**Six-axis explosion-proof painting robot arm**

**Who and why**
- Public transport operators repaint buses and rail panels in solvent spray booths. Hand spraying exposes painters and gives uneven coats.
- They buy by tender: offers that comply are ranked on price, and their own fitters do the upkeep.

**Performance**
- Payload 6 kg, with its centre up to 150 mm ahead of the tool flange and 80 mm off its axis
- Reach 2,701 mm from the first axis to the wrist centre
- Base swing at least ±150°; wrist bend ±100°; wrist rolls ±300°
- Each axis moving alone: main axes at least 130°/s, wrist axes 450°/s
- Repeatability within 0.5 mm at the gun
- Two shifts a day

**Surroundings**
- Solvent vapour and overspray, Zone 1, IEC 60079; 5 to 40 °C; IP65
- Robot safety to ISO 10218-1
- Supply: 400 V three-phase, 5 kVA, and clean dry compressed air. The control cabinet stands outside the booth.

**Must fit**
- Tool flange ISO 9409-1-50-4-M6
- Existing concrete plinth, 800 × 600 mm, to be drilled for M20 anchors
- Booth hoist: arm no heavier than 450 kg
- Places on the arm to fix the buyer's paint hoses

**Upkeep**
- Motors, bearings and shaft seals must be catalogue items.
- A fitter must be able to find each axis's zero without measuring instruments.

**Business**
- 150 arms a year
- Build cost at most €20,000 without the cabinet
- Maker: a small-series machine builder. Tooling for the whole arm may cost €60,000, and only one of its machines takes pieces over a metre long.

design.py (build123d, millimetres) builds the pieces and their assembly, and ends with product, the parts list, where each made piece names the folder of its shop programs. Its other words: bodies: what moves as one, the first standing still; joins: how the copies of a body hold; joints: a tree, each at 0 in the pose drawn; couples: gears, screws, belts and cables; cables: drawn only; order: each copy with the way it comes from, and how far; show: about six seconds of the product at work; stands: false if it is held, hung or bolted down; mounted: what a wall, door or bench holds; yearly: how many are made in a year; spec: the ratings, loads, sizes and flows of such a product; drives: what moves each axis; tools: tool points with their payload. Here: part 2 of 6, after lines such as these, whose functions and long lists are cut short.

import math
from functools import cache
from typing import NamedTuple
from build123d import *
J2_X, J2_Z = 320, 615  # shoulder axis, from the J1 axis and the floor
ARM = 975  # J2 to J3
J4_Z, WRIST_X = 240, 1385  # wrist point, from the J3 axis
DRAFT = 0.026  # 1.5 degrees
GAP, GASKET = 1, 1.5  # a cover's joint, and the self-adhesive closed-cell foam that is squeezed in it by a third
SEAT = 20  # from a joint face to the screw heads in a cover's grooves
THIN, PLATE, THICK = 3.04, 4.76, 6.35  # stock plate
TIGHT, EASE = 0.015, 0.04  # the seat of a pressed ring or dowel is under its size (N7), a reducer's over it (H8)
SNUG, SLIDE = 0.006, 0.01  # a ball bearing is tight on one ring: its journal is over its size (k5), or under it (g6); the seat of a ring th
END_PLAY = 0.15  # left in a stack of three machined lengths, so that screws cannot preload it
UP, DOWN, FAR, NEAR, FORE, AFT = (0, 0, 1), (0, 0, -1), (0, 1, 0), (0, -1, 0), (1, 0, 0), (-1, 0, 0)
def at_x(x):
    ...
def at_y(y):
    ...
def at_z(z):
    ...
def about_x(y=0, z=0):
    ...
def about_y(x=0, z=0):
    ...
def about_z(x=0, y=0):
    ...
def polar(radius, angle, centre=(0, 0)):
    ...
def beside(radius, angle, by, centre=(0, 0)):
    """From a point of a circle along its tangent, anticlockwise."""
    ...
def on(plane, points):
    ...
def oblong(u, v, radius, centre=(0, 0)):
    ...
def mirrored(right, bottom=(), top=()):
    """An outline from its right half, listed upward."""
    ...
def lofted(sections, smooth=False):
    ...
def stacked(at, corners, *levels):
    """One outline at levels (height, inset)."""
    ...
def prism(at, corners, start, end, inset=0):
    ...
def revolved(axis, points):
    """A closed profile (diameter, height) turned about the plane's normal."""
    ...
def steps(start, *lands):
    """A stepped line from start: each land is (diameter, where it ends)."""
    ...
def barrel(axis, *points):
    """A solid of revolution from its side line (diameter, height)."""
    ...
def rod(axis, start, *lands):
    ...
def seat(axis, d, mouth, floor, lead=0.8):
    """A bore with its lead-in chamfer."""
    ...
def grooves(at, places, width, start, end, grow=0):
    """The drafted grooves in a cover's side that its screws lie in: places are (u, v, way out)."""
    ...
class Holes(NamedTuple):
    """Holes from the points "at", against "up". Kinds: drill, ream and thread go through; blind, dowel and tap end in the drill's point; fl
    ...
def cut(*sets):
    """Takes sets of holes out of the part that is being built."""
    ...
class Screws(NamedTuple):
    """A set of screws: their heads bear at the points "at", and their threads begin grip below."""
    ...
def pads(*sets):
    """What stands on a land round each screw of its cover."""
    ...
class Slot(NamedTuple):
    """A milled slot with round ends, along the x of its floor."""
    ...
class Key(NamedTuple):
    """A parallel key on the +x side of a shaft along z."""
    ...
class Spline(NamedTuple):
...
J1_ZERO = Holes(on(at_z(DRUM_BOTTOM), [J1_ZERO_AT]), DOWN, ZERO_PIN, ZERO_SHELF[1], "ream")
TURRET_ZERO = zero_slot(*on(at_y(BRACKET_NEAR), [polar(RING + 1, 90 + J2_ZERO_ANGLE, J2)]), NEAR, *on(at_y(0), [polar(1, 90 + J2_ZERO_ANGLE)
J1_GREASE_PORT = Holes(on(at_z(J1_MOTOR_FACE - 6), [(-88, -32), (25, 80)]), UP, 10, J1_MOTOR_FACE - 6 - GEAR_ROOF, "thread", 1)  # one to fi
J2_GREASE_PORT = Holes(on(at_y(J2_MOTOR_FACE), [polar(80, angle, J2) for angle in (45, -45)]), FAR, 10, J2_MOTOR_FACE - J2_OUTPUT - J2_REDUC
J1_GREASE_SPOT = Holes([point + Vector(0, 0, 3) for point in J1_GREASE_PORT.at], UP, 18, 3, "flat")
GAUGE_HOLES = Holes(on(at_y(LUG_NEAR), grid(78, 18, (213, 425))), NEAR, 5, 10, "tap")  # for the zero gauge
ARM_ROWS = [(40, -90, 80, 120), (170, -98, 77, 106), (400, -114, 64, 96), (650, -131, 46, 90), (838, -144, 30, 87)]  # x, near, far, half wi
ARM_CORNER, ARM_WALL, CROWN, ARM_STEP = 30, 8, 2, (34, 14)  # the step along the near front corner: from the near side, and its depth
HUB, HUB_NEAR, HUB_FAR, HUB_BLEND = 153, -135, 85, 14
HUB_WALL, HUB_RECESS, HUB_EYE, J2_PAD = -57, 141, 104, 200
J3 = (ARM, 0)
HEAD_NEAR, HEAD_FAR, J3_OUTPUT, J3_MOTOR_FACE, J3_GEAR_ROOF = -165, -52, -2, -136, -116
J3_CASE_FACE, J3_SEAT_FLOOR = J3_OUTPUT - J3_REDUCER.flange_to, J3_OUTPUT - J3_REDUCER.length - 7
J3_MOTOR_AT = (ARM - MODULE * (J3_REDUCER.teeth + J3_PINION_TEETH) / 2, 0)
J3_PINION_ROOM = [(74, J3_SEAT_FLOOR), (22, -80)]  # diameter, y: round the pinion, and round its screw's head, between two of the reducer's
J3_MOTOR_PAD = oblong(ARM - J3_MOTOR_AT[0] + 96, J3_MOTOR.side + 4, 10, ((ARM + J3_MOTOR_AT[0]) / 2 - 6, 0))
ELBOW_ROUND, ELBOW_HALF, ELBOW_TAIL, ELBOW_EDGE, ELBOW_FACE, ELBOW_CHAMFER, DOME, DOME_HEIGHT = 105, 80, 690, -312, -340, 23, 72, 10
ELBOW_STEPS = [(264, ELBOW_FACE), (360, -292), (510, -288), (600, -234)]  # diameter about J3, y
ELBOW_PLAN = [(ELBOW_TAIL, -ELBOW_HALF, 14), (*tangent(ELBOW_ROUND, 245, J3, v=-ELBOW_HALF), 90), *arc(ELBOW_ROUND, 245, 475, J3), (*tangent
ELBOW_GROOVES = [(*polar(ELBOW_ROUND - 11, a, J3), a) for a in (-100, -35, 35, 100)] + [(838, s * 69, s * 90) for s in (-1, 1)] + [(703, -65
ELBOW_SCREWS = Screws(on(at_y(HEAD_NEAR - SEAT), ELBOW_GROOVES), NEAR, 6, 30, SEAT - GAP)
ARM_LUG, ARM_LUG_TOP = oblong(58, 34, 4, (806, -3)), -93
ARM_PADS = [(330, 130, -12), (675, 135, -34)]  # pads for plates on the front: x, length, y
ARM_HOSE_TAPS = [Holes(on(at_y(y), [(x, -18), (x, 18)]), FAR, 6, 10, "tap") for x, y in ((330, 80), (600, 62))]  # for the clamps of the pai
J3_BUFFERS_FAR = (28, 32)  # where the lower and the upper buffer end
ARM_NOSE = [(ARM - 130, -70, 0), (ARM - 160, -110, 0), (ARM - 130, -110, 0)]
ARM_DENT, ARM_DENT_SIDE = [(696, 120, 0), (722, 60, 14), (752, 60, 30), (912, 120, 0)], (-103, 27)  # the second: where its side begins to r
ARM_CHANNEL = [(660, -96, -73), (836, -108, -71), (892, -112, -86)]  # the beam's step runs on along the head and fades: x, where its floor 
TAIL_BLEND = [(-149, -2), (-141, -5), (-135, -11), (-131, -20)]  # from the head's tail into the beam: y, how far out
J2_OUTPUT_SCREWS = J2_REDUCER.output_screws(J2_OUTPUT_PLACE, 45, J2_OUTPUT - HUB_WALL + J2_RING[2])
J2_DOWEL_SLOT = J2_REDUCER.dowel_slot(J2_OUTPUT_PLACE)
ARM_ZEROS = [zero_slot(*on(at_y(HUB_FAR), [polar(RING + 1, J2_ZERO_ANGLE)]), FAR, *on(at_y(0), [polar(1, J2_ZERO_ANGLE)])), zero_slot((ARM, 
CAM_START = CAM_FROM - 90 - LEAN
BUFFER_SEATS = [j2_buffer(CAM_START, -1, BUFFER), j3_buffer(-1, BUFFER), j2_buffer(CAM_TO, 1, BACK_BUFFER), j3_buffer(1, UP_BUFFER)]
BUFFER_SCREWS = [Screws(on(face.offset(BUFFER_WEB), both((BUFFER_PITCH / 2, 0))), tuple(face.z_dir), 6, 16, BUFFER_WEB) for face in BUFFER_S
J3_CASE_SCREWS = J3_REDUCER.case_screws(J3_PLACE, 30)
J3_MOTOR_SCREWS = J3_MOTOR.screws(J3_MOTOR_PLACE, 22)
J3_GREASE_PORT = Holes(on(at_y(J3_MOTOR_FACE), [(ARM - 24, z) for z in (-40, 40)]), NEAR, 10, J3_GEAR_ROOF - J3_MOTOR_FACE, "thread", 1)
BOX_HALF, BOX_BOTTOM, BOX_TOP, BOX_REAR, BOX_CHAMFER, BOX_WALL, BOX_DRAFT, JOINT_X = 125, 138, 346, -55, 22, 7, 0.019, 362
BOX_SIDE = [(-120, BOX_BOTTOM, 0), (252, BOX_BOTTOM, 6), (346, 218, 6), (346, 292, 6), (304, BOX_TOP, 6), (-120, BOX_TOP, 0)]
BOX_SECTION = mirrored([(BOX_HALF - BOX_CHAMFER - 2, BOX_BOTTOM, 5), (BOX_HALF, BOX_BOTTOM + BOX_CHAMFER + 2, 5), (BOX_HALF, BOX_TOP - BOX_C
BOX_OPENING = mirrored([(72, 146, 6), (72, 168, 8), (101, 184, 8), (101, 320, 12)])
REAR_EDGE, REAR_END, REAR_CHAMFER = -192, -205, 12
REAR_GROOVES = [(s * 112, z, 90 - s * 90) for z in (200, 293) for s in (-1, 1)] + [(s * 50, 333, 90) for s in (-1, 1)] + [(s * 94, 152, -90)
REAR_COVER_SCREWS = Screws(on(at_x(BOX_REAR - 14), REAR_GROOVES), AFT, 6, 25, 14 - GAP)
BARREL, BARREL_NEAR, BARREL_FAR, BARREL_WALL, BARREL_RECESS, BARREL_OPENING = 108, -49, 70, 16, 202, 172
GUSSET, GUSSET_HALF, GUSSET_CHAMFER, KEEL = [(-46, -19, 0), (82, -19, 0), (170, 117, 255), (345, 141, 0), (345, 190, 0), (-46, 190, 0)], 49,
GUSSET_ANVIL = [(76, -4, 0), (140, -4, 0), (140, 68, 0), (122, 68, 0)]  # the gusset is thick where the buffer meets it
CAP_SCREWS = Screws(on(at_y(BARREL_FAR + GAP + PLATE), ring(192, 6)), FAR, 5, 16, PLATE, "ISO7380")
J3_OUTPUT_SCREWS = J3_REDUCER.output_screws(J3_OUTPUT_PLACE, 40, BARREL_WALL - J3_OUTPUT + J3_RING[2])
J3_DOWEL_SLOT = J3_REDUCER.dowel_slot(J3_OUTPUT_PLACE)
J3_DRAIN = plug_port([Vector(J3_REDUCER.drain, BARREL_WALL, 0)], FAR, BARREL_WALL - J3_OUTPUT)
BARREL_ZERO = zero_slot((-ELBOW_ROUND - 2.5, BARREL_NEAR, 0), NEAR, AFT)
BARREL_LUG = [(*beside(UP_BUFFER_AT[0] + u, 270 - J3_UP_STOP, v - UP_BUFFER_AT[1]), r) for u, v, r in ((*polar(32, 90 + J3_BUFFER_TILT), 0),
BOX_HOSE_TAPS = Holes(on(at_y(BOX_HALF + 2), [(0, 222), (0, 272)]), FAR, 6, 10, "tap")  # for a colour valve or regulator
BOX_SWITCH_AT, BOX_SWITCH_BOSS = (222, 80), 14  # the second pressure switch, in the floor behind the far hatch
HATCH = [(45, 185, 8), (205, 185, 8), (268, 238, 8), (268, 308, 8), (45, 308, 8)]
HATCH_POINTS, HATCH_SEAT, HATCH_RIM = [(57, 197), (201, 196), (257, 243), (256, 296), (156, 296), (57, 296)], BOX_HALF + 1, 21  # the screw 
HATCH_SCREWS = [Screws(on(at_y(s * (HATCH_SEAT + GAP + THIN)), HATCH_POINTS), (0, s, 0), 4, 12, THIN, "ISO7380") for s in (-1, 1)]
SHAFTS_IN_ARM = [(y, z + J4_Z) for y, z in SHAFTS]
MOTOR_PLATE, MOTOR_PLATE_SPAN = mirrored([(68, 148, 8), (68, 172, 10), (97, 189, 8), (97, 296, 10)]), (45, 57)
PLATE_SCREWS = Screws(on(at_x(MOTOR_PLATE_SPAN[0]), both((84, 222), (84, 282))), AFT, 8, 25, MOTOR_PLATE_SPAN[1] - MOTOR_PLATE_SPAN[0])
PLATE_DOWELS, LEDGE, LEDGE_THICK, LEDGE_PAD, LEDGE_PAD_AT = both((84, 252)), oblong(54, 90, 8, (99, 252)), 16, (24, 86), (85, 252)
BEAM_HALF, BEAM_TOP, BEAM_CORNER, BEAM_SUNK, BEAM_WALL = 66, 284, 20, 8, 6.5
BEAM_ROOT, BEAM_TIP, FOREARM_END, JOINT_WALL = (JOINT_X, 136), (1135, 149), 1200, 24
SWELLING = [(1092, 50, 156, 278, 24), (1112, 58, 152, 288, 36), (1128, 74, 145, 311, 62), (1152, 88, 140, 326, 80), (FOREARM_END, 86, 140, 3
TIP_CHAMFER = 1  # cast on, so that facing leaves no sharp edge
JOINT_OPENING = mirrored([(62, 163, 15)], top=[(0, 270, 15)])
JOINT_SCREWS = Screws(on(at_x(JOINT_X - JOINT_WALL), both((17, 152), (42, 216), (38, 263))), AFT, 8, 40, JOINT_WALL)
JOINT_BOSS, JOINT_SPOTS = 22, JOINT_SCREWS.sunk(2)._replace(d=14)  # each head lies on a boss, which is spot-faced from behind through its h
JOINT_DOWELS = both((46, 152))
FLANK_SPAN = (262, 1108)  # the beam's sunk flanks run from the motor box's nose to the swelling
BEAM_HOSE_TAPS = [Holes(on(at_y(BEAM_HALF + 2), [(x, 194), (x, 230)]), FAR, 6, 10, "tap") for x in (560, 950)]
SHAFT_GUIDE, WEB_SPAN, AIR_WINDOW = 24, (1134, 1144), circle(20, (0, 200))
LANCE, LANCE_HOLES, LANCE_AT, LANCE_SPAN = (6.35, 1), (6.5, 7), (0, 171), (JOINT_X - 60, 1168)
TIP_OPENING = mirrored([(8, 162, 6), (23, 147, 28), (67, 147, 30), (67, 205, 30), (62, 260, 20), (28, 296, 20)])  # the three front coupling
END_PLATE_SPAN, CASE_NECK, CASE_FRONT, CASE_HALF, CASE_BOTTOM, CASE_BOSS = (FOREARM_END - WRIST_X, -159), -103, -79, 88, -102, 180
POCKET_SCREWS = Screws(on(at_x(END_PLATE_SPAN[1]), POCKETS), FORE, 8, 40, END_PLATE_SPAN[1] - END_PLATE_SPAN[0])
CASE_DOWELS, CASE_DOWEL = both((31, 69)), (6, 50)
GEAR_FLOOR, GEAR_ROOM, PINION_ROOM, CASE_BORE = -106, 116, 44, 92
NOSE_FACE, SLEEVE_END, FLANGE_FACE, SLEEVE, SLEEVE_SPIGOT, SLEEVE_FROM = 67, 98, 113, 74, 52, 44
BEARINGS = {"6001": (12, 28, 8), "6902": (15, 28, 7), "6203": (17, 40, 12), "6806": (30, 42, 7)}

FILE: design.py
SEATS = {number: outside - TIGHT for number, (_, outside, _) in BEARINGS.items()}
SLIDING_SEATS = {number: outside + SLIDE for number, (_, outside, _) in BEARINGS.items()}
JOURNAL = {number: bore + SNUG for number, (bore, _, _) in BEARINGS.items()}
SLIDING_JOURNAL = {number: bore - SLIDE for number, (bore, _, _) in BEARINGS.items()}
NEEDLES = (17, 23, 12)  # HK 1712, behind each overhung small mitre gear
TUBE_BEARINGS, PINION_BEARINGS, FLANGE_BEARINGS = (-61, -117), (END_PLATE_SPAN[1] - 7, GEAR_FLOOR), (SLEEVE_FROM, 72)  # where each begins
J6_NEEDLES, CROSS_NEEDLES, CAP_BEARING = -55, -51.5, 42


class Mitre(NamedTuple):
    """A stock mitre gear, its apex at the origin: the splined bore runs from its seat to its back, where it is relieved."""

    teeth: int
    face: int
    spline: Spline
    hub: int
    front: float
    back: float
    relief: float = 0
    recess: float = 0

    @property
    def seat(self):
        """What its nut or washer bears on."""
        return self.front + self.recess


LARGE_MITRE, SMALL_MITRE = Mitre(32, 10, Spline(58), 46, 26.5, 39, recess=2.5), Mitre(20, 9, Spline(27), 22, 16.5, 34, 2.5)
SPACER, MITRE_SPACER, SHIM = 14, 8, (30, 42, 1)  # the small mitres' spacers are ground, and the large ones' shims chosen, to set the play
RING_NUT, NUT_THREAD, NUT_RELIEF, NUT_SLOT = (38, 6), (27, 1), (25.6, 2), (5, 2)  # with 20 kN, it clamps a gear on its spline in the J5 line so that it cannot rock
INPUT_END, INPUT_SHOULDER, INPUT_D, TUBE_END = -207, -187, 14, 23  # the last from the mitres' apex
COUPLING, COUPLING_GRIP, LONG_SHAFT = (56, 45), 19, (22.225, 2)
COUPLING_SLIT, COUPLING_SCREW_AT = (1.5, 15), (19, 8, 8)  # width and length; a clamp screw's head from the axis, from the slit and from the hub's end
COUPLING_CLOCKS = (145, 40, 0)  # where the rear couplings' screws look with the wrist at zero: each at a hatch
COUPLING_BORE, COUPLING_LEAD, SHAFT_SEAT, SHAFT_LEAD = 22, 2, 30, 0.5  # the long shaft's ends are ground to h7 for so long
GEARBOX, GEARBOX_SHAFT, GEARBOX_PILOT, GEARBOX_PCD, GEARBOX_RATIOS = (60, 95), 35, 40, 52, (16, 16, 25)
INPUT_KEY, GEARBOX_KEY = Key(INPUT_D, 5, 16, INPUT_END + COUPLING_GRIP / 2), Key(INPUT_D, 5, 16, GEARBOX_SHAFT - COUPLING_GRIP / 2)
FLANGE, FLANGE_BACK, FLANGE_SEAT, FLANGE_PCD, FLANGE_RECESS = 63, 99, 98.5, 50, (31.5, 6)  # ISO 9409-1-50-4-M6, holes
FLANGE_GROOVE = (61, 103, 105)

# ---------------------------------------------------------------- the connector plate, seen from behind
SOCKET_PITCH = 80  # room for two hoods of 57 over their levers, and for a finger between them
SOCKETS, SOCKET, SOCKET_CUT, SOCKET_HOLES = [(0, side * SOCKET_PITCH / 2) for side in (1, -1)], (43, 113, 4), (35, 86), (32, 103)  # heavy-duty connectors, size 16B, on their bracket: power and signal
BACK = 10  # the plate is thicker on its inner side, so that no screw hole goes through it
GLANDS = {"Power": ([(-64, 58), (-64, 10)], 32, 36), "Signal": ([(-18, 12)], 25, 30), "Switch": ([(-18, 56)], 20, 24)}  # for the cabinet's cables: places, thread, across flats
AIR_INLET, AIR_OUTLET, AIR_SWITCH = ([(44, 64), (74, 64), (14, 64)], 16), ([(54, 20)], 20), ([(62, -36)], 12)  # places, thread
OUTER_EARTH, INNER_EARTH = (76, -70), (54, -74)
BOARD, BOARD_CORNER, BOARD_AT, BOARD_HOLES, BOARD_DRILL, STANDOFF = (112, 58, 1.6), 3, (-20, -52), (102, 48), 3.2, 10
BOARD_PLUGS, BOARD_INLET, CELL_AT, CELL_PEGS = [(-32.5 + 13 * k, 17) for k in range(6)], (-41, -6), (10, -16), (46.5, 12, 2.6)  # the pegs of an AA holder

# ---------------------------------------------------------------- where the harness is held, each side of J1 to J3
LANES = {"J3 power": (-5.5, -6, 10), "J3 encoder": (9.5, -3.5, 6), "J4 power": (9, 3.5, 7), "J5 power": (3.5, 9, 7), "J6 power": (-8.5, 4.5, 7),
         "J4 encoder": (-3.5, 9.5, 6), "J5 encoder": (3.5, -1, 6), "J6 encoder": (-1.5, 3.5, 6), "air": (3.5, -8.5, 8), "switch": (-11, -1, 4)}  # the trunk to the arm, in its braided sleeve: x, y, diameter
TRUNK_AT, CLIP, CLIP_BAND, CLIP_WIDTH, CLIP_REACH, CLIP_BOSS = (0, -10), 28, 2, 15, 24, 15  # DIN 3016
TURRET_LANES = {"J1 power": (-9, 12, 12), "J1 encoder": (0, 21, 6), "J2 power": (9, 12, 12), "J2 encoder": (19.5, -8.5, 6), "shoulder air": (19, 2, 8), "lid air": (-19, 2, 8)}
ELBOW_PITCH, GROMMET, COLLAR, LINER = 9, 10, 3, 1
J1_GROMMET = (J1_TUBE[0], [*TURRET_LANES.values(), (*TRUNK_AT, CLIP)], [(-19.5, -8.5, 6)])  # its hole, the cables, the ways for the air; alike from both sides
SWITCH_LANE = (16.5, -4.5, 4)
J3_GROMMET = (J3_TUBE[0] + 4, [(0, 0, 8), SWITCH_LANE, *((ELBOW_PITCH * side, ELBOW_PITCH * k, 7 - (side > 0)) for side in (-1, 1) for k in (-1, 0, 1))], [(0, -13.5, 9), (0, 13.5, 9), (16.5, 4.5, 5), (-16.5, 4.5, 5), (-16.5, -4.5, 5)])
ANCHOR_Z, ANCHOR_RING = 461, 38.5  # the plate that holds the whole harness in the turret, on the J1 axis
ANCHOR_TOP = ANCHOR_Z + PLATE + COLLAR  # its grommet hangs in it by the collar
ANCHOR_SCREWS = Screws(on(at_z(ANCHOR_Z + PLATE), [(-44, -33), (30, 46)]), UP, 6, 16, PLATE)
CLIP_LOOP = Vector(0, CLIP_REACH, CLIP / 2 + CLIP_BAND)
CLIPS = [Plane((94, -75, -CLIP_REACH), x_dir=FORE, z_dir=NEAR), Plane((728, 18, -CLIP_REACH), x_dir=FORE, z_dir=NEAR)]  # at each end of the upper arm
CLIP_SCREWS = [Screws([foot.offset(CLIP_BAND).origin], tuple(foot.z_dir), 6, 12, CLIP_BAND) for foot in CLIPS]


# ================================================================ castings
# Each has its outer body and its room as cast; stock is the metal left on the faces that are machined.
# The foundry's R3 fillets in inside corners are left to the pattern maker
def base_inset(z):
    return (z - BASE_UNDER) * BASE_DRAFT


def panel_outline(size):
    return oblong(*size, 8)


def front_opening():
    """The way into the base behind the front panel, seen from the front."""
    low, high = FRONT_SPAN
    return oblong(2 * polar(FRONT_FLOOR, FRONT_ANGLE)[1] - 2 * FRONT_RIM + 8, high - low - 2 * FRONT_RIM, 8, (0, BASE_UNDER + 4 + (low + high) / 2))


def curved(radius, thickness, angle, span):
    """A rolled sheet about z, middle on +x."""
    with BuildPart() as shell:
        with BuildSketch(Plane(Plane.XY.origin, x_dir=polar(1, -angle), z_dir=polar(1, -angle - 90))):
            with Locations((radius, span[0])):
                Rectangle(thickness, span[1] - span[0], align=Align.MIN)
        revolve(axis=Axis.Z, revolution_arc=2 * angle)
    return shell.part


def foot_pads(side):
    return [oblong(front - rear, FOOT_OUT - FOOT_IN, 12, ((front + rear) / 2, side * (FOOT_OUT + FOOT_IN) / 2)) for rear, front in ((FOOT_REAR, NOTCH[0]), (NOTCH[1], FOOT_FRONT))]


def base_body(stock=0):
    edge = base_inset(BASE_EDGE)
    with BuildPart() as base:
        add(stacked(at_z, BASE_PLAN, (BASE_UNDER, 0), (BASE_EDGE, edge), (BASE_TOP, edge + BASE_CHAMFER)))
        for side in (-1, 1):  # feet: a rail each side, on two pads
            rail = [(FOOT_REAR, 130, 12), (150, 130, 0), (190, FOOT_IN - 4, 0), (FOOT_FRONT, FOOT_IN - 4, 12), (FOOT_FRONT, FOOT_OUT, 12), (FOOT_REAR, FOOT_OUT, 12)]
            rail = [(x, side * y, r) for x, y, r in rail][::side]
            add(stacked(at_z, rail, (BASE_UNDER, 0), (FOOT_TOP, 0.5)))
            for foot in foot_pads(side):
                add(stacked(at_z, foot, (-stock, 0.4), (BASE_UNDER, 0)))
        add(stacked(at_z, FLOOR_OPENING, (FLOOR_LAND - stock, -FLOOR_RIM), (BASE_UNDER + 1, -FLOOR_RIM - 1)))
        add(barrel(about_z(), (DECK_BOSS + 2, BASE_TOP - 1), (DECK_BOSS, DECK + PILOT + stock)))
        for plane, size in ((SIDE_SEATS[0], SIDE_PANEL), (SIDE_SEATS[1], SIDE_PANEL), (REAR_SEAT, REAR_PANEL)):
            add(prism(plane.offset, panel_outline(size), -PAD - 3, stock))
        add(FRONT_AXIS.location * curved(FRONT_FLOOR, 12, FRONT_ANGLE + 0.3, (FRONT_SPAN[0] - 1, FRONT_SPAN[1] + 1)), mode=Mode.SUBTRACT)
        add([barrel(Plane(place), (FRONT_BOSS + 2, -9), (FRONT_BOSS, 0)) for screws in FRONT_SCREWS for place in screws.tapped().places()])
        add(FRONT_AXIS.location * curved(FRONT_RADIUS, PLATE, FRONT_ANGLE, FRONT_SPAN), mode=Mode.SUBTRACT)
    return base.part


def base_room(stock=0):
    top, edge = BASE_TOP - 14, base_inset(BASE_EDGE) + BASE_WALL
    with BuildPart() as room:
        add(stacked(at_z, BASE_PLAN, (28, BASE_WALL + 6), (34, BASE_WALL), (BASE_EDGE - 5, edge), (top, edge + 12)))
        add(barrel(about_z(), (DECK_BOSS - 8, DECK_UNDER), (DECK_BOSS + 16, top + 1)), mode=Mode.SUBTRACT)
        add(barrel(about_z(*STOP_AT), (CUP_FLANGE[0] + 4, DECK_UNDER - stock), (CUP_FLANGE[0] + 10, top + 1)), mode=Mode.SUBTRACT)
        add(barrel(about_z(*J1_ZERO_AT), (20, top - 8), (26, top + 1)), mode=Mode.SUBTRACT)
        add(FRONT_AXIS.location * curved(FRONT_FLOOR - BASE_WALL - 1, 12, FRONT_ANGLE + 3, FRONT_SPAN), mode=Mode.SUBTRACT)
        add(stacked(at_z, HANGER_PAD, (DECK_UNDER, 0), (top + 1, -2)), mode=Mode.SUBTRACT)
        for angle in (-110, -55, 55, 110):  # ribs from the deck to the walls
            rib = [(90, top - 10, 0), (300, top - 45, 0), (300, top + 1, 0), (90, top + 1, 0)]
            add(prism(Plane((0, 0, 0), x_dir=polar(1, angle), z_dir=polar(1, angle - 90)).offset, rib, -5, 5), mode=Mode.SUBTRACT)
        add(prism(at_z, FLOOR_OPENING, -5, 30))
        add(rod(about_z(), DECK_UNDER - 1, (J1_TUBE[0] + 6, DECK + 12)))
        for plane, size in ((SIDE_SEATS[0], SIDE_PANEL), (SIDE_SEATS[1], SIDE_PANEL), (REAR_SEAT, REAR_PANEL)):
            add(prism(plane.offset, oblong(size[0] - 2 * PANEL_RIM, size[1] - 2 * PANEL_RIM, 20), -22, 8))
        add(prism(at_x, front_opening(), BASE_NOSE + 150, BASE_NOSE + FRONT_RADIUS + 6))
    return room.part


def make_base():
    with BuildPart() as base:
        add(base_body())
        add(base_room(), mode=Mode.SUBTRACT)
        add(seat(about_z(), J1_REDUCER.output_seat, DECK + PILOT, DECK), mode=Mode.SUBTRACT)
        add(seat(about_z(), J1_TUBE[2], DECK, DECK - J1_TUBE[3] - END_PLAY), mode=Mode.SUBTRACT)
        add([seat(about_z(*STOP_AT), CUP, DECK_UNDER, CUP_SEAT_FLOOR), prism(at_z, STOP_WAY, DECK_UNDER, BASE_TOP)], mode=Mode.SUBTRACT)
        add(J1_DOWEL_SLOT.solid(), mode=Mode.SUBTRACT)
        add(pads(FLOOR_SCREWS, REAR_SCREWS, *SIDE_SCREWS))
        cut(ANCHOR_HOLES, ANCHOR_DOWELS, BASE_ZERO, J1_DRAIN, J1_OUTPUT_SCREWS.clear(), J1_OUTPUT_SCREWS.sunk(4))
        cut(*(screws.tapped() for screws in (FLOOR_SCREWS, CUP_SCREWS, HANGER_SCREWS, BASE_EARTH_SCREW, REAR_SCREWS, *SIDE_SCREWS, *FRONT_SCREWS)))
    return base.part


def bosses(screws, height):
    """What a clamp or a plate stands on, round each of its screws."""
    return [barrel(Plane(place), (CLIP_BOSS + 2, -height), (CLIP_BOSS, 0)) for place in screws.tapped().places()]


def turret_body(stock=0):
    roof = [(-250, DRUM_BOTTOM, 0), (250, DRUM_BOTTOM, 0), (250, DRUM_TOP - 5, 0), (0, DRUM_TOP, 0), (-250, DRUM_TOP - 5, 0)]
    with BuildPart() as turret:
        add(prism(at_z, DRUM_PLAN, DRUM_BOTTOM, DRUM_TOP + 1))
        add(prism(at_x, roof, -300, 300), mode=Mode.INTERSECT)
        add(barrel(about_y(*J2), (2 * CAM + 18, -DRUM), (2 * CAM + 8, 0), (2 * CAM + 8, BRACKET_NEAR + 20)), mode=Mode.SUBTRACT)  # room for the stop cam
        add(prism(at_z, lid_plan(), DRUM_TOP - 8, TURRET_TOP + stock, 0.5))
        add(prism(at_z, BRIDGE_FOOT, DRUM_TOP - 8, TURRET_TOP + stock, 0.5))
        add([rod(about_z(*post), DRUM_TOP - 8, (POST + 6, TURRET_TOP + stock)) for post in POSTS])
        add(prism(at_y, HOOK_SIDE, HOOK_NEAR, BRACKET_NEAR + 1))
        add(stacked(at_y, oblong(80, ZERO_SHELF[1], 2, (BULGE[0] - DRUM + 42, DRUM_BOTTOM + ZERO_SHELF[1] / 2)), (0, -0.01), (ZERO_SHELF[0], 2.4)))
        add(stacked(at_y, BRACKET, (BRACKET_NEAR, -2), (BRACKET_FAR - 3, -0.3)))
        add(rod(about_y(*J2), J2_CASE_FACE - stock, (J2_BOSS, BRACKET_NEAR + 1), (2 * RING - 1, BRACKET_FAR + stock)))
        add(stacked(at_y, RING_PAD, (BRACKET_NEAR, 0), (RING_PAD_END, 1)))
        add(stacked(at_y, LUG, (LUG_NEAR, 0), (LUG_NEAR + LUG_DEPTH, -1)))
        add(stacked(at_y, oblong(126, SHELF, 4, (197, 425 - 10)), (LUG_NEAR + LUG_DEPTH - 1, 0), (0, -2), (BRACKET_NEAR + 1, -2)))
    return turret.part


def stop_rib():
    """The rib from the skirt to a flank beside the reducer, and the root that joins both to the floor."""
    (inside, thickness, half), top = STOP_FLANK, TURRET_FLOOR[0] + 1
    with BuildPart() as rib:
        add([curved(inside, DRUM - inside, STOP_RIB[0], (STOP_RIB[1], top)), curved(inside, thickness, half, (STOP_RIB[1], top))])
        add([curved(inside, DRUM - inside, half, (STOP_ROOT, top)), curved(inside - 6, 6, half, (J1_CASE_FACE + 1, top))])
    return rib.part


def turret_room(stock=0):
    spigot, wall = J1_REDUCER.body_seat - 2 * stock, TURRET_WALL
    with BuildPart() as room:
        add(stacked(at_z, DRUM_PLAN, (TURRET_FLOOR[1], wall + 4), (TURRET_FLOOR[1] + 4, wall), (DRUM_TOP - 24, wall), (DRUM_TOP - 17, wall + 7)))
        add(rod(about_y(*J2), -DRUM, (2 * (CAM + 6 + wall), DRUM)), mode=Mode.SUBTRACT)
        add(stacked(at_y, BRACKET, (BRACKET_NEAR + 13, wall), (BRACKET_FAR - 3 - wall, wall)) - rod(about_z(), 0, (2 * DRUM + 50, TURRET_FLOOR[1] + 4)))
        add(revolved(about_y(*J2), [(2 * (RING - LAND), BRACKET_FAR), (2 * (RING - LAND), BRACKET_FAR - 20), (2 * RING - 16, BRACKET_FAR - 26), (2 * RING - 16, BRACKET_FAR)]), mode=Mode.SUBTRACT)
        add(rod(about_z(), TURRET_FLOOR[0], (J1_REDUCER.flange + 6, 377), (J1_REDUCER.body + 26, J1_MOTOR_FACE - 4)), mode=Mode.SUBTRACT)  # the gear case
        add(prism(at_y, FEED_RIB, J1_REDUCER.flange / 2 - 10, DRUM), mode=Mode.SUBTRACT)
        add(rod(about_z(*J1_MOTOR_AT), TURRET_FLOOR[0], (92, GEAR_ROOF + 1)), mode=Mode.SUBTRACT)
        add(prism(Plane(J1_MOTOR_PLACE).offset, oblong(J1_MOTOR.side, J1_MOTOR.side, 14), -stock, J1_MOTOR_FACE - GEAR_ROOF), mode=Mode.SUBTRACT)
        add(rod(about_z(), GEAR_ROOF, (J1_SEAL[1] + 22, J1_MOTOR_FACE)), mode=Mode.SUBTRACT)
        add([rod(about_z(*post), DRUM_TOP - 46, (POST + 6, DRUM_TOP)) for post in POSTS], mode=Mode.SUBTRACT)
        add(prism(at_z, lid_plan(), DRUM_TOP - 30, TURRET_TOP + 8, LAND))
        add(prism(at_z, BRIDGE_WINDOW, DRUM_TOP - 30, TURRET_TOP + 8))
        add(rod(about_y(*J2), J2_MOTOR_FACE + stock, (J2_MOTOR_RECESS, BRACKET_NEAR + 16), (2 * (RING - LAND), BRACKET_FAR + 8)))
        add(rod(about_y(*J2), J2_CASE_FACE - 8, (J2_REDUCER.body_seat - 2 * stock, J2_SEAT_FLOOR), (J2_REDUCER.body - 8, J2_SEAT_FLOOR + 1), (J2_MOTOR.pilot - 2 * stock, J2_MOTOR_FACE + 8)))
        skirt = prism(at_z, DRUM_PLAN, DRUM_BOTTOM - 8, TURRET_FLOOR[0], wall)
        add(skirt - rod(about_z(), J1_CASE_FACE - stock, (J1_REDUCER.flange + 6, TURRET_FLOOR[0] + 1)) - stop_rib())
        add(rod(about_z(), DRUM_BOTTOM, (spigot, J1_SEAT_FLOOR), (J1_REDUCER.body + 2, GEAR_ROOF), (J1_TUBE[0] + 4, J1_MOTOR_FACE + 8)))
        add(barrel(about_z(), (J1_SEAL[1] - 6, J1_MOTOR_FACE - 5), (J1_SEAL[1] + 4, J1_MOTOR_FACE), (J1_SEAL[1] + 4, J1_MOTOR_FACE + 8)))  # lead-in for the seal
        add(rod(about_z(*J1_MOTOR_AT), J1_SEAT_FLOOR - 3, (68, J1_MOTOR_FACE + 8)))
        add(bosses(ANCHOR_SCREWS, ANCHOR_Z - J1_MOTOR_FACE + 6), mode=Mode.SUBTRACT)
    return room.part

def make_turret():
    with BuildPart() as turret:
        add(turret_body())
        add(turret_room(), mode=Mode.SUBTRACT)
        add(seat(about_z(), J1_REDUCER.body_seat, J1_CASE_FACE, J1_CASE_FACE + 2), mode=Mode.SUBTRACT)
        add(rod(about_z(), J1_MOTOR_FACE - J1_SEAL[2] - 1, (J1_SEAL[1], J1_MOTOR_FACE)), mode=Mode.SUBTRACT)
        add(seat(about_z(*J1_MOTOR_AT), J1_MOTOR.pilot, J1_MOTOR_FACE, J1_MOTOR_FACE - 6), mode=Mode.SUBTRACT)
        add(seat(about_y(*J2), J2_REDUCER.body_seat, J2_CASE_FACE, J2_CASE_FACE + 2), mode=Mode.SUBTRACT)
        add(seat(about_y(*J2), J2_MOTOR.pilot, J2_MOTOR_FACE, J2_MOTOR_FACE - 2), mode=Mode.SUBTRACT)
        add(TURRET_ZERO.solid(), mode=Mode.SUBTRACT)
        add(pads(LID_SCREWS, SHOULDER_SCREWS))
        cut(*(screws.tapped() for screws in (J1_CASE_SCREWS, J2_CASE_SCREWS, J1_MOTOR_SCREWS, LID_SCREWS, BRIDGE_SCREWS, SHOULDER_SCREWS, ANCHOR_SCREWS)))
        cut(J2_MOTOR_TAPS, TURRET_DOWEL_HOLES, J1_ZERO, POST_HOLES, GAUGE_HOLES, J1_GREASE_SPOT, J1_GREASE_PORT, J2_GREASE_PORT)
    return turret.part


J2_MOTOR_TAPS = J2_MOTOR_SCREWS.tapped(through=J2_MOTOR_FACE - J2_OUTPUT - J2_REDUCER.length - 2)


def lid_shape(wall=0, stock=0):
    """The turret lid, or with a wall the room in it."""
    rim, top = TURRET_TOP + GAP - stock - wall, LID_TOP - wall
    edge = (LID_EDGE - TURRET_TOP) * DRAFT + wall
    with BuildPart() as lid:
        add(lofted([(at_z(rim), lid_plan(), wall), (at_z(LID_EDGE - wall / 2), lid_plan(), edge), (at_z(top), lid_plan(top - LID_EDGE + wall / 2), edge + 1)]))
        add(grooves(at_z, LID_GROOVES, 22, rim - 1 if wall else TURRET_TOP + SEAT + 2, LID_TOP + 1, wall), mode=Mode.SUBTRACT)
        add(prism(at_y, LID_FALL, -DRUM, DRUM + 10, -wall), mode=Mode.SUBTRACT)
    return lid.part


def make_turret_lid():
    with BuildPart() as lid:
        add(lid_shape())
        add(lid_shape(COVER_WALL), mode=Mode.SUBTRACT)
        cut(LID_SCREWS.clear(), LID_SCREWS.sunk(3))
    return lid.part


def shoulder_shape(wall=0, stock=0):
    rim, edge = BRACKET_FAR + GAP - stock - wall, 2 * (RING - wall - (SHOULDER_EDGE - BRACKET_FAR) * DRAFT)
    with BuildPart() as cover:
        add(barrel(about_y(*J2), (2 * (RING - wall), rim), (edge, SHOULDER_EDGE - wall / 3), (edge - 2 * SHOULDER_CHAMFER + wall, SHOULDER_END - wall)))
        add(grooves(at_y, SHOULDER_GROOVES, 22, rim - 1 if wall else BRACKET_FAR + 2 * SEAT + 2, SHOULDER_END + 1, wall), mode=Mode.SUBTRACT)
    return cover.part


def make_shoulder_cover():
    with BuildPart() as cover:
        add(shoulder_shape())
        add(shoulder_shape(COVER_WALL), mode=Mode.SUBTRACT)
        cut(SHOULDER_SCREWS.clear(), SHOULDER_SCREWS.sunk(3))
    return cover.part


def bridge_duct(wall=0, stock=0):
    """The part of the cable bridge that stands on the turret, with its tail."""
    foot, top, end = TURRET_TOP + BRIDGE_SOLE if wall else TURRET_TOP - stock, BRIDGE_TOP - wall, J2_X - DISC_RIM + 25
    side = [(BRIDGE_END + wall, foot - 20, 0), (TAIL_FROM - wall, foot - 20, 0), (TAIL_FROM - wall, TAIL_UNDER + wall, 0), (end + 9, TAIL_UNDER + wall, 0), (end + 9, top, 0), (BRIDGE_END + wall, top, 0)]
    reach = TAIL_CHAMFER + 1.5 * wall
    flare = [(-DRUM - 9, TAIL_UNDER - 9, 0), (reach - DRUM + 9, TAIL_UNDER - 9, 0), (-DRUM - 9, TAIL_UNDER + reach + 9, 0)]
    with BuildPart() as duct:
        add(stacked(at_z, bridge_plan(end + wall), (foot, wall), (top - BRIDGE_CHAMFER - 2, wall), (top + 1, wall + BRIDGE_CHAMFER)))
        add(stacked(at_y, side, (BRIDGE_IN + 2, -1), (-DRUM - 2, 1.6)), mode=Mode.INTERSECT)
        add(prism(at_x, flare, 10, end + 20) - rod(about_z(), foot - 20, (2 * (DRUM - wall), top)), mode=Mode.SUBTRACT)  # the tail's chamfer runs out on the drum
        add(grooves(at_z, BRIDGE_GROOVES + DOWEL_GROOVES, 20, foot - 1 if wall else TURRET_TOP + SEAT + 2, BRIDGE_TOP + 2, wall), mode=Mode.SUBTRACT)
    return duct.part


def bridge_body(stock=0):
    axis, floor = about_y(*J2), DISC_FACE + DISH_DEPTH
    tips = [polar(DISH + 14, angle, J2) for angle in (135, 225)]
    inner = CHEVRON * math.sqrt(2)
    chevron = [(J2_X + 8, J2_Z, 2), (tips[0][0] + 8, tips[0][1], 0), (tips[0][0] + 8 - inner, tips[0][1], 0), (J2_X + 8 - inner, J2_Z, 2), (tips[1][0] + 8 - inner, tips[1][1], 0), (tips[1][0] + 8, tips[1][1], 0)]
    with BuildPart() as bridge:
        add(bridge_duct(stock=stock))
        add(barrel(axis, (2 * DISC_RIM, DISC_FACE), (2 * DISC - 4, DISC_EDGE), (2 * DISC - 3, -160), (2 * DISC, -158), (2 * DISC + 1, BRIDGE_BACK + 1), (J2_SEAL[0] + 2 * stock, BRIDGE_BACK + 1), (J2_SEAL[0] + 2 * stock, SPIGOT_END + stock)))
        add(stacked(at_y, BRIDGE_BLEND, (DISC_EDGE + 2, 1), (BRIDGE_BACK - 1, 0)))
        dish = barrel(axis, (2 * DISH + 6, DISC_FACE - 1), (2 * DISH_FLOOR, floor))
        add(dish - stacked(at_y, chevron, (floor + 1, -2), (DISC_FACE - 2, 1)), mode=Mode.SUBTRACT)
        for angle in (48, -52):  # two creases across the rim
            crease = [(DISC_FACE - 9, -9, 0), (DISC_FACE + 3, 0, 0), (DISC_FACE - 9, 9, 0)]
            c, s = polar(1, angle)
            add(prism(Plane((J2_X, 0, J2_Z), x_dir=FAR, z_dir=(c, 0, s)).offset, crease, DISH - 20, DISC), mode=Mode.SUBTRACT)
    return bridge.part


def bridge_room(stock=0):
    wall = COVER_WALL
    with BuildPart() as room:
        add([bridge_duct(wall), prism(at_z, BRIDGE_WINDOW, TURRET_TOP - 8, TURRET_TOP + BRIDGE_SOLE + 1)])
        add(revolved(about_y(*J2), [(0, DISC_FACE + DISH_DEPTH + wall), (2 * DISH_FLOOR, DISC_FACE + DISH_DEPTH + wall), (2 * DISH + 4, DISC_FACE + wall + 1), (2 * DISC_RIM - 4, DISC_FACE + wall + 1),
                                    (2 * (DISC - wall) - 4, DISC_EDGE + 3), (2 * (DISC - wall) - 4, BRIDGE_BACK - wall), (J2_SEAL[0] - 16, BRIDGE_BACK - wall), (J2_SEAL[0] - 16, SPIGOT_END + 8), (0, SPIGOT_END + 8)]))
    return room.part


def make_cable_bridge():
    with BuildPart() as bridge:
        add(bridge_body())
        add(bridge_room(), mode=Mode.SUBTRACT)
        add(revolved(about_y(*J2), [(J2_SEAL[0] - 4, SPIGOT_END + 1), (J2_SEAL[0] + 2, SPIGOT_END + 1), (J2_SEAL[0] + 2, SPIGOT_END - 2)]), mode=Mode.SUBTRACT)  # lead-in for the seal
        add(BRIDGE_DOWEL_SLOT.solid(), mode=Mode.SUBTRACT)
        cut(BRIDGE_SCREWS.clear(), BRIDGE_SCREWS.sunk(3), BRIDGE_DOWEL_HOLE)
    return bridge.part


def arm_section(near, far, half):
    width, depth = ARM_STEP
    step = [(near, depth - half, 18), (near + width, depth - half, 10), (near + width + depth, -half, 16)]
    return [*step, (far, -half, ARM_CORNER), (far + CROWN, 0, 600), (far, half, ARM_CORNER), (near, half, ARM_CORNER), (near - CROWN, 0, 600)]


def arm_beam(inset=0):
    return lofted([(at_x(x), arm_section(*row), inset) for x, *row in ARM_ROWS], smooth=True)


def arm_end(inset=0):
    """What the beam leaves free at its top, roof-shaped for draft."""
    end = ARM_ROWS[-1][0] - 1 - inset
    return prism(at_y, [(end - 4, -130, 0), (end + 40, -130, 0), (end + 40, 130, 0), (end - 4, 130, 0), (end, 0, 0)], -170, 60)


def arm_dent(wall=0):
    side, rise = ARM_DENT_SIDE
    raised = [(x, z + rise, r) for x, z, r in ARM_DENT]
    return lofted([(at_y(side - rise - wall / 2), raised, -wall), (at_y(side - wall / 2), ARM_DENT, -wall), (at_y(60), ARM_DENT, -wall)])


def arm_head(stock=0):
    """The block that holds the J3 drive, with the blends that lead it into the beam."""
    with BuildPart() as head:
        add(prism(at_y, ELBOW_PLAN, HEAD_NEAR - stock, HEAD_FAR, -3))
        add(stacked(at_y, ELBOW_PLAN, *TAIL_BLEND) & prism(at_z, oblong(80, 60, 0, (ELBOW_TAIL - 30, -140)), -58, 52))
        add(lofted([(at_x(x), [(-158, -92, 0), (end + 12, -92, 0), (end, floor, 0), (-144, floor, 0)]) for x, end, floor in ARM_CHANNEL]), mode=Mode.SUBTRACT)
    return head.part


def at_the_back_buffer(inner, outer, start, end):
    """An outline by radii at the buffer's face, and distances from that face."""
    return [(*beside(radius, CAM_TO, by), 0) for radius, by in ((inner, start), (outer, start), (outer, end), (inner, end))]


def buffer_recess(wall=0):
    """Where the cam's rear buffer and the turret's tooth lie in the beam's corner."""
    return prism(at_y, at_the_back_buffer(HUB + 0.5 - wall, HUB + 90, -BACK_BUFFER[2] - 2 * wall, 50), CAM_SPAN[0] - wall, HUB_FAR + 20)


def arm_tooth(back):
    """The block on the arm's end that carries the J3 buffers."""
    edges = [face.from_local_coords((0, v)) for face in BUFFER_SEATS[1::2] for v in (-BUFFER[1] / 2 - 2, BUFFER[1] / 2 + 2)]
    front = sorted(((point.X, point.Z, 0) for point in edges), key=lambda corner: corner[1])
    return prism(at_y, [(back, front[0][1], 0), *front, (back, front[-1][1], 0)], HEAD_FAR - 1, J3_BUFFERS_FAR[1] + 1)


def hose_pad(holes, height):
    """A pad round two holes in a far side, drafted for a pull along y or z."""
    (x, y, z), half = holes.middle, (holes.at[1] - holes.at[0]).length / 2 + 12
    corners = [(x + u, z + v, r) for u, v, r in mirrored([(12, -half, 6), (13, 0, 0), (12, half, 6)])]
    return stacked(at_y, corners, (y - height, -1), (y, 0))


def arm_body(stock=0):
    ends = [(CAM_START, BUFFER[2]), (CAM_TO, -BACK_BUFFER[2])]
    sector = [beside(HUB - 30, *ends[0]), beside(3 * CAM, *ends[0]), polar(3 * CAM, (CAM_START + CAM_TO) / 2), beside(3 * CAM, *ends[1]), beside(HUB - 30, *ends[1])]
    with BuildPart() as arm:
        add(arm_beam())
        add(rod(about_y(), HUB_NEAR - stock, (2 * HUB, HUB_FAR + 2 * HUB_BLEND)))
        fillet(arm.edges(Select.NEW), HUB_BLEND)
        split(bisect_by=at_y(HUB_FAR))
        add(arm_end(), mode=Mode.SUBTRACT)
        add(rod(about_y(), CAM_SPAN[0], (2 * CAM, CAM_SPAN[1])) & prism(at_y, [(*corner, 0) for corner in sector], *CAM_SPAN))
        add([prism(at_y, at_the_back_buffer(HUB - 8, HUB + BACK_BUFFER[1] + 3, -BACK_BUFFER[2] - 20, -BACK_BUFFER[2]), *CAM_SPAN), arm_head(stock)])
        add([buffer_recess(), arm_dent()], mode=Mode.SUBTRACT)
        add(stacked(at_z, ARM_LUG, (ARM_LUG_TOP + 30, -1), (ARM_LUG_TOP, 0)))
        add(prism(at_y, ARM_NOSE, HEAD_FAR + 1, 60), mode=Mode.SUBTRACT)
        add([arm_tooth(ARM_ROWS[-1][0] - 8), *(hose_pad(holes, 14) for holes in ARM_HOSE_TAPS)])
        for x, length, y in ARM_PADS:
            (x0, *_, w0), (x1, *_, w1) = max(r for r in ARM_ROWS if r[0] < x), min(r for r in ARM_ROWS if r[0] > x)
            slope = (w0 - w1) / (x1 - x0)
            face = Plane((x, y, -(w0 - slope * (x - x0))), x_dir=(1, 0, slope), z_dir=(slope, 0, -1))
            add(stacked(face.offset, oblong(length, 80, 6), (-5, -1), (1.5, 0)))
    return arm.part


def arm_room(stock=0):
    with BuildPart() as room:
        add(arm_beam(ARM_WALL))
        add([arm_end(ARM_WALL), buffer_recess(ARM_WALL + 1), arm_tooth(ARM_ROWS[-1][0] - 20)], mode=Mode.SUBTRACT)
        add(rod(about_y(), HUB_WALL - 8, (J2_RING[1] + 16, HUB_WALL + 1), (2 * HUB_RECESS + 20, HUB_FAR + 20)), mode=Mode.SUBTRACT)
        add(barrel(about_y(), *steps(HUB_NEAR - 8, (J2_SEAL[1] - 2 * stock, HUB_NEAR + J2_SEAL[2] + 0.5 - stock), (J2_SEAL[1] - 12, HUB_NEAR + 22)), (2 * HUB - 20, HUB_NEAR + 22), (2 * HUB - 20, HUB_WALL + 3), (184, HUB_WALL + 3), (J2_RING[1] + 6, HUB_WALL), (J2_RING[1] + 6, HUB_WALL - stock)))
        add(barrel(about_y(), (J2_PAD, J2_OUTPUT + PILOT + stock), (J2_PAD, J2_OUTPUT + PILOT), (J2_PAD + 10, J2_OUTPUT - 6), (2 * HUB_RECESS - 12, J2_OUTPUT - 6), (2 * HUB_RECESS, J2_OUTPUT), (2 * HUB_RECESS, HUB_FAR + 8)))
        add(rod(about_y(), HUB_WALL - 8, (HUB_EYE, J2_OUTPUT + 8)))
        add(prism(at_y, ELBOW_PLAN, HEAD_NEAR - 8, J3_MOTOR_FACE + 3, 20) - prism(at_y, J3_MOTOR_PAD, J3_MOTOR_FACE - stock, J3_GEAR_ROOF))
        add(prism(at_y, ELBOW_PLAN, HEAD_NEAR, -100, 20) & prism(at_y, oblong(164, 200, 0, (730, 0)), HEAD_NEAR, -100))  # the way for the cables
        add(arm_dent(ARM_WALL), mode=Mode.SUBTRACT)
        add(rod(about_y(*J3), J3_MOTOR_FACE - 8, (J3_TUBE[0] + 4, J3_GEAR_ROOF), (MODULE * J3_REDUCER.teeth + 12, J3_SEAT_FLOOR), (J3_REDUCER.body_seat - 2 * stock, HEAD_FAR + 8)))
        add(rod(about_y(*J3_MOTOR_AT), J3_MOTOR_FACE - 8, *J3_PINION_ROOM))
        add([boss for screws in CLIP_SCREWS for boss in bosses(screws, 22)], mode=Mode.SUBTRACT)
    return room.part


def make_upper_arm():
    with BuildPart() as arm:
        add(arm_body())
        add(arm_room(), mode=Mode.SUBTRACT)
        add(seat(about_y(), J2_SEAL[1], HUB_NEAR, HUB_NEAR + 2), mode=Mode.SUBTRACT)
        add(seat(about_y(), J2_REDUCER.output_seat, J2_OUTPUT + PILOT, J2_OUTPUT), mode=Mode.SUBTRACT)
        add(seat(about_y(*J3), J3_REDUCER.flange + 2, HEAD_FAR, J3_CASE_FACE), mode=Mode.SUBTRACT)
        add(seat(about_y(*J3), J3_REDUCER.body_seat, J3_CASE_FACE, J3_CASE_FACE - 2), mode=Mode.SUBTRACT)
        add(seat(about_y(*J3), J3_SEAL[1], J3_MOTOR_FACE, J3_MOTOR_FACE + J3_SEAL[2] + 1), mode=Mode.SUBTRACT)
        add(seat(about_y(*J3_MOTOR_AT), J3_MOTOR.pilot, J3_MOTOR_FACE, J3_MOTOR_FACE + 6), mode=Mode.SUBTRACT)
        add([slot.solid() for slot in (*ARM_ZEROS, J2_DOWEL_SLOT)], mode=Mode.SUBTRACT)
        add(pads(ELBOW_SCREWS))
        cut(J2_OUTPUT_SCREWS.clear(), J3_GREASE_PORT, *ARM_HOSE_TAPS)
        cut(*(screws.tapped() for screws in (J3_CASE_SCREWS, J3_MOTOR_SCREWS, ELBOW_SCREWS, *CLIP_SCREWS, *BUFFER_SCREWS)))
    return arm.part


def elbow_cover_shape(wall=0, stock=0):
    rim, edge = HEAD_NEAR - GAP + stock + wall, (HEAD_NEAR - ELBOW_EDGE) * DRAFT + wall
    axis, shift = about_y(*J3), 1.2 * wall
    with BuildPart() as cover:
        add(stacked(at_y, ELBOW_PLAN, (rim, wall), (ELBOW_EDGE + wall / 2, edge), (ELBOW_FACE + wall, edge + ELBOW_CHAMFER - wall / 2)))
        slopes = [(d - shift, y + shift) for d, y in ELBOW_STEPS]
        add(revolved(axis, [(slopes[0][0] - 20, slopes[0][1] - 10), *slopes[1:], (slopes[-1][0], ELBOW_FACE - 20)]), mode=Mode.SUBTRACT)
        add(grooves(at_y, ELBOW_GROOVES, 20, rim + 1 if wall else HEAD_NEAR - SEAT - 2, ELBOW_FACE - 1, wall), mode=Mode.SUBTRACT)
        if not wall:
            rib = [(740, -286, 0), (740, -290, 0), (836, -330, 0), (836, -326, 0), (795, -286, 0)]
            add(stacked(at_z, rib, (-19, 1.5), (-14, 0), (14, 0), (19, 1.5)))
            with BuildPart(mode=Mode.PRIVATE) as dome:
                with BuildSketch(Plane((ARM, ELBOW_FACE, 0), x_dir=FORE, z_dir=DOWN)):
                    with BuildLine():
                        Polyline((DOME, 0), (DOME, -2), (0, -2), (0, DOME_HEIGHT))
                        TangentArc((0, DOME_HEIGHT), (DOME, 0), tangent=(1, 0))
                    make_face()
                revolve(axis=Axis(axis.origin, axis.z_dir))
            add(dome.part)
            for radius, angle, width in ((DOME - 26, 72, 28), (DOME - 22, -55, 6)):  # a notch and a crease in the dome
                add(grooves(at_y, [(*polar(radius, angle, J3), angle)], width, ELBOW_FACE + 1, ELBOW_FACE - 20), mode=Mode.SUBTRACT)
    return cover.part


def make_elbow_cover():
    with BuildPart() as cover:
        add(elbow_cover_shape())
        add(elbow_cover_shape(LIGHT_WALL), mode=Mode.SUBTRACT)
        cut(ELBOW_SCREWS.clear(), ELBOW_SCREWS.sunk(3))
    return cover.part


def beam_section(bottom):
    return mirrored([(BEAM_HALF, bottom + 1, BEAM_CORNER), (BEAM_HALF, BEAM_TOP - 1, BEAM_CORNER)], [(0, bottom - 1, 600)], [(0, BEAM_TOP + 1, 600)])


def flanks(wall=0):
    """The sunk field in each side of the forearm's beam."""
    slope = (BEAM_TIP[1] - BEAM_ROOT[1]) / (BEAM_TIP[0] - BEAM_ROOT[0])

    def field(ends, below, above):
        rear, front = FLANK_SPAN[0] + ends, FLANK_SPAN[1] - ends
        return [*((x, BEAM_ROOT[1] + slope * (x - JOINT_X) + below, 12) for x in (rear, front)), (front, BEAM_TOP - above, 12), (rear, BEAM_TOP - above, 12)]

    return [lofted([(at_y(side * (BEAM_HALF + 1 - wall)), field(0, 24, 23), -wall / 2), (at_y(side * (BEAM_HALF - BEAM_SUNK - wall)), field(12, 35, 46), -wall / 2)]) for side in (-1, 1)]


def swelling_section(half, bottom, top, radius):
    return mirrored([(half, bottom + 1, 24), (half, top - 1, radius)], [(0, bottom - 1, 60)], [(0, top + 1, 60)])


def motor_box(wall=0):
    half, flat = BOX_HALF - wall, BOX_HALF - BOX_CHAMFER - wall / 2
    edge = flat * BOX_DRAFT + wall
    return stacked(at_y, BOX_SIDE, (-half, edge + half - flat), (-flat, edge), (0, wall), (flat, edge), (half, edge + half - flat))


def gusset(wall=0):
    half, flat = GUSSET_HALF - wall, GUSSET_HALF - GUSSET_CHAMFER - wall / 2
    return stacked(at_y, GUSSET, (-half, wall + half - flat), (-flat, wall), (0, wall - 0.8), (flat, wall), (half, wall + half - flat))


def keel(wall=0):
    """The sloping floor between the gusset and the motor box."""
    rows = [(-46, 102, 46, KEEL), (130, 102, 46, KEEL), (250, 78, 42, BOX_BOTTOM - 12), (330, 48, 36, BOX_BOTTOM)]
    return lofted([(at_x(x + wall * (x < 0)), mirrored([(low, z + 1, 0), (high, BOX_BOTTOM + 5, 0), (high, BOX_BOTTOM + 24, 0)], [(0, z, 0)]), wall) for x, high, low, z in (rows[:3] if wall else rows)])


def housing_body(stock=0):
    with BuildPart() as housing:
        add(motor_box())
        split(bisect_by=at_x(BOX_REAR - stock))
        add(prism(at_x, beam_section(BEAM_ROOT[1]), 225, JOINT_X + stock) - flanks())
        add([gusset(), keel()])
        add(barrel(about_y(), (2 * BARREL - 2, BARREL_NEAR), (2 * BARREL, 0), (2 * BARREL - 2.6, BARREL_FAR + stock)))
        for side in (-1, 1):
            add(prism(at_y, HATCH, side * (BOX_HALF - 2), side * (HATCH_SEAT + stock)))
        add([stacked(at_y, BARREL_LUG, (BARREL_NEAR + 1, 1), (0, 0), (J3_BUFFERS_FAR[1] + 2, 0.8)), hose_pad(BOX_HOSE_TAPS, 4)])
    return housing.part


def housing_room(stock=0):
    ledge_x = MOTOR_PLATE_SPAN[1]
    with BuildPart() as room:
        add([motor_box(BOX_WALL), keel(BOX_WALL)])
        split(bisect_by=at_x(BOX_REAR + 19))
        add(prism(at_x, beam_section(BEAM_ROOT[1]), 230, JOINT_X - JOINT_WALL, BEAM_WALL) - flanks(BEAM_WALL))
        add(gusset(BOX_WALL) & prism(at_y, oblong(300, 400, 0, (114, 0)), -60, 60))
        add(prism(at_y, GUSSET_ANVIL, -60, 60), mode=Mode.SUBTRACT)
        add(rod(about_y(), BARREL_NEAR, (2 * BARREL - 4, BARREL_WALL + 2)), mode=Mode.SUBTRACT)
        split(bisect_by=at_x(JOINT_X - JOINT_WALL), keep=Keep.BOTTOM)
        add([rod(Plane(place), -1, (JOINT_BOSS, JOINT_SPOTS.depth)) for place in JOINT_SCREWS.places()], mode=Mode.SUBTRACT)
        for side in (-1, 1):
            add(prism(at_y, HATCH, side * (BOX_HALF - 15), side * BOX_HALF), mode=Mode.SUBTRACT)
            add(prism(at_y, HATCH, side * (BOX_HALF - 18), side * (BOX_HALF + 8), HATCH_RIM))
        for corners in (LEDGE, [(-u, v, r) for u, v, r in reversed(LEDGE)]):  # for the motor plate
            add(prism(at_x, corners, ledge_x + 2, ledge_x + LEDGE_THICK), mode=Mode.SUBTRACT)
        for side in (-1, 1):
            add(prism(at_x, oblong(*LEDGE_PAD, 8, (side * LEDGE_PAD_AT[0], LEDGE_PAD_AT[1])), ledge_x - stock, ledge_x + 3), mode=Mode.SUBTRACT)
        add(prism(at_x, BOX_OPENING, BOX_REAR - 8, BOX_REAR + 21))
        add(prism(at_x, AIR_WINDOW, JOINT_X - JOINT_WALL - 2, JOINT_X + 8))
        add([barrel(about_z(*BOX_SWITCH_AT), (30, BOX_BOTTOM), (28, BOX_BOTTOM + BOX_SWITCH_BOSS)), hose_pad(BOX_HOSE_TAPS, 17)], mode=Mode.SUBTRACT)
        add(barrel(about_y(), (BARREL_RECESS + 2, BARREL_NEAR - 8), (BARREL_RECESS, J3_OUTPUT - 4), (BARREL_RECESS - 8, J3_OUTPUT), (174, J3_OUTPUT), (166, J3_OUTPUT - PILOT), (166, J3_OUTPUT - PILOT - stock), (J3_TUBE[0] + 4, J3_OUTPUT - PILOT - stock),
                   (J3_TUBE[0] + 4, BARREL_WALL + stock), (J3_RING[1] + 6, BARREL_WALL + stock), (J3_RING[1] + 6, BARREL_WALL), (2 * BARREL - 20, BARREL_WALL), (2 * BARREL - 20, BARREL_FAR - 22), (BARREL_OPENING, BARREL_FAR - 17), (BARREL_OPENING, BARREL_FAR + 8)))
    return room.part


PLATE_TAPS = PLATE_SCREWS.tapped(through=LEDGE_THICK)
LEDGE_DOWEL_HOLES = Holes(on(at_x(MOTOR_PLATE_SPAN[1]), PLATE_DOWELS), AFT, DOWEL[0], LEDGE_THICK, "ream", under=TIGHT)
HOUSING_DOWEL_HOLE = Holes(on(at_x(JOINT_X), JOINT_DOWELS[:1]), FORE, DOWEL[0], DOWEL_ROOM, "dowel")
HOUSING_DOWEL_SLOT = Slot(about_x(*JOINT_DOWELS[1]).offset(JOINT_X - DOWEL_ROOM), *DOWEL_SLOT, DOWEL_ROOM)  # it points at the hole

SHAFT_GUIDES = Holes(on(at_x(JOINT_X), SHAFTS_IN_ARM), FORE, SHAFT_GUIDE, JOINT_WALL)
LANCE_SEAT = Holes(on(at_x(JOINT_X), [LANCE_AT]), FORE, LANCE_HOLES[0], JOINT_WALL)
BOX_SWITCH_PORT = Holes(on(at_z(BOX_BOTTOM), [BOX_SWITCH_AT]), DOWN, AIR_SWITCH[1], BOX_SWITCH_BOSS, "thread", 1.5)

def make_elbow_housing():
    with BuildPart() as housing:
        add(housing_body())
        add(housing_room(), mode=Mode.SUBTRACT)
        add(seat(about_y(), J3_REDUCER.output_seat, J3_OUTPUT - PILOT, J3_OUTPUT), mode=Mode.SUBTRACT)
        add(seat(about_y(), J3_TUBE[2], J3_OUTPUT, J3_OUTPUT + J3_TUBE[3] + END_PLAY), mode=Mode.SUBTRACT)
        add([seat(about_x(*centre), SHAFT_GUIDE, JOINT_X, JOINT_X - 3, 2) for centre in SHAFTS_IN_ARM], mode=Mode.SUBTRACT)
        add([slot.solid() for slot in (BARREL_ZERO, J3_DOWEL_SLOT, HOUSING_DOWEL_SLOT)], mode=Mode.SUBTRACT)
        add(pads(CAP_SCREWS, REAR_COVER_SCREWS, *HATCH_SCREWS))
        cut(J3_OUTPUT_SCREWS.clear(), J3_DRAIN, JOINT_SCREWS.clear(), JOINT_SPOTS, PLATE_TAPS, LEDGE_DOWEL_HOLES, HOUSING_DOWEL_HOLE)
        cut(SHAFT_GUIDES, LANCE_SEAT, BOX_SWITCH_PORT, BOX_HOSE_TAPS)
        cut(*(screws.tapped() for screws in (CAP_SCREWS, REAR_COVER_SCREWS, *HATCH_SCREWS)))
    return housing.part


def rear_cover_shape(wall=0, stock=0):
    rim, edge = BOX_REAR - GAP + stock + wall, (BOX_REAR - REAR_EDGE) * DRAFT + wall
    with BuildPart() as cover:
        add(stacked(at_x, BOX_SECTION, (rim, wall), (REAR_EDGE + wall / 2, edge), (REAR_END + wall, edge + REAR_CHAMFER - wall / 2)))
        add(grooves(at_x, REAR_GROOVES, 22, rim + 1 if wall else BOX_REAR - GAP - REAR_COVER_SCREWS.grip - 2, REAR_END - 1, wall), mode=Mode.SUBTRACT)
    return cover.part


def make_rear_cover():
    with BuildPart() as cover:
        add(rear_cover_shape())
        add(rear_cover_shape(LIGHT_WALL), mode=Mode.SUBTRACT)
        cut(REAR_COVER_SCREWS.clear(), REAR_COVER_SCREWS.sunk(3))
    return cover.part


def forearm_shape(wall=0, stock=0):
    root, end = JOINT_X - stock + JOINT_WALL * bool(wall), FOREARM_END + stock - JOINT_WALL * bool(wall)
    sections = [(at_x(end if x == FOREARM_END else x), swelling_section(*row), wall) for x, *row in SWELLING[bool(wall) :]]
    with BuildPart() as forearm:
        add(lofted([(at_x(root), beam_section(BEAM_ROOT[1]), wall), (at_x(BEAM_TIP[0]), beam_section(BEAM_TIP[1]), wall)]))
        add(flanks(wall), mode=Mode.SUBTRACT)
        add([lofted(sections[:-1], smooth=not wall), lofted(sections[-2:])])
        if not wall:
            chamfer(forearm.faces().sort_by(Axis.X)[-1].edges(), TIP_CHAMFER + stock)
            add([hose_pad(holes, 12) for holes in BEAM_HOSE_TAPS])
    return forearm.part


def forearm_room():
    with BuildPart() as room:
        add(forearm_shape(BEAM_WALL))
        add(prism(at_x, JOINT_OPENING, JOINT_X - 8, JOINT_X + JOINT_WALL + 2))
        add(prism(at_x, oblong(200, 220, 0, (0, J4_Z)), *WEB_SPAN), mode=Mode.SUBTRACT)
        add([prism(at_x, AIR_WINDOW, WEB_SPAN[0] - 1, WEB_SPAN[1] + 1, -3), prism(at_x, TIP_OPENING, FOREARM_END - JOINT_WALL - 2, FOREARM_END + 8)])
    return room.part


FOREARM_DOWEL_HOLES = Holes(on(at_x(JOINT_X), JOINT_DOWELS), AFT, DOWEL[0], DOWEL_ROOM, "dowel", under=TIGHT)
FOREARM_END_TAPS = POCKET_SCREWS._replace(at=[p + Vector(WRIST_X, 0, J4_Z) for p in POCKET_SCREWS.at]).tapped()
FOREARM_END_DOWELS = Holes(on(about_x(0, J4_Z).offset(FOREARM_END), CASE_DOWELS), FORE, CASE_DOWEL[0], 13, "dowel")
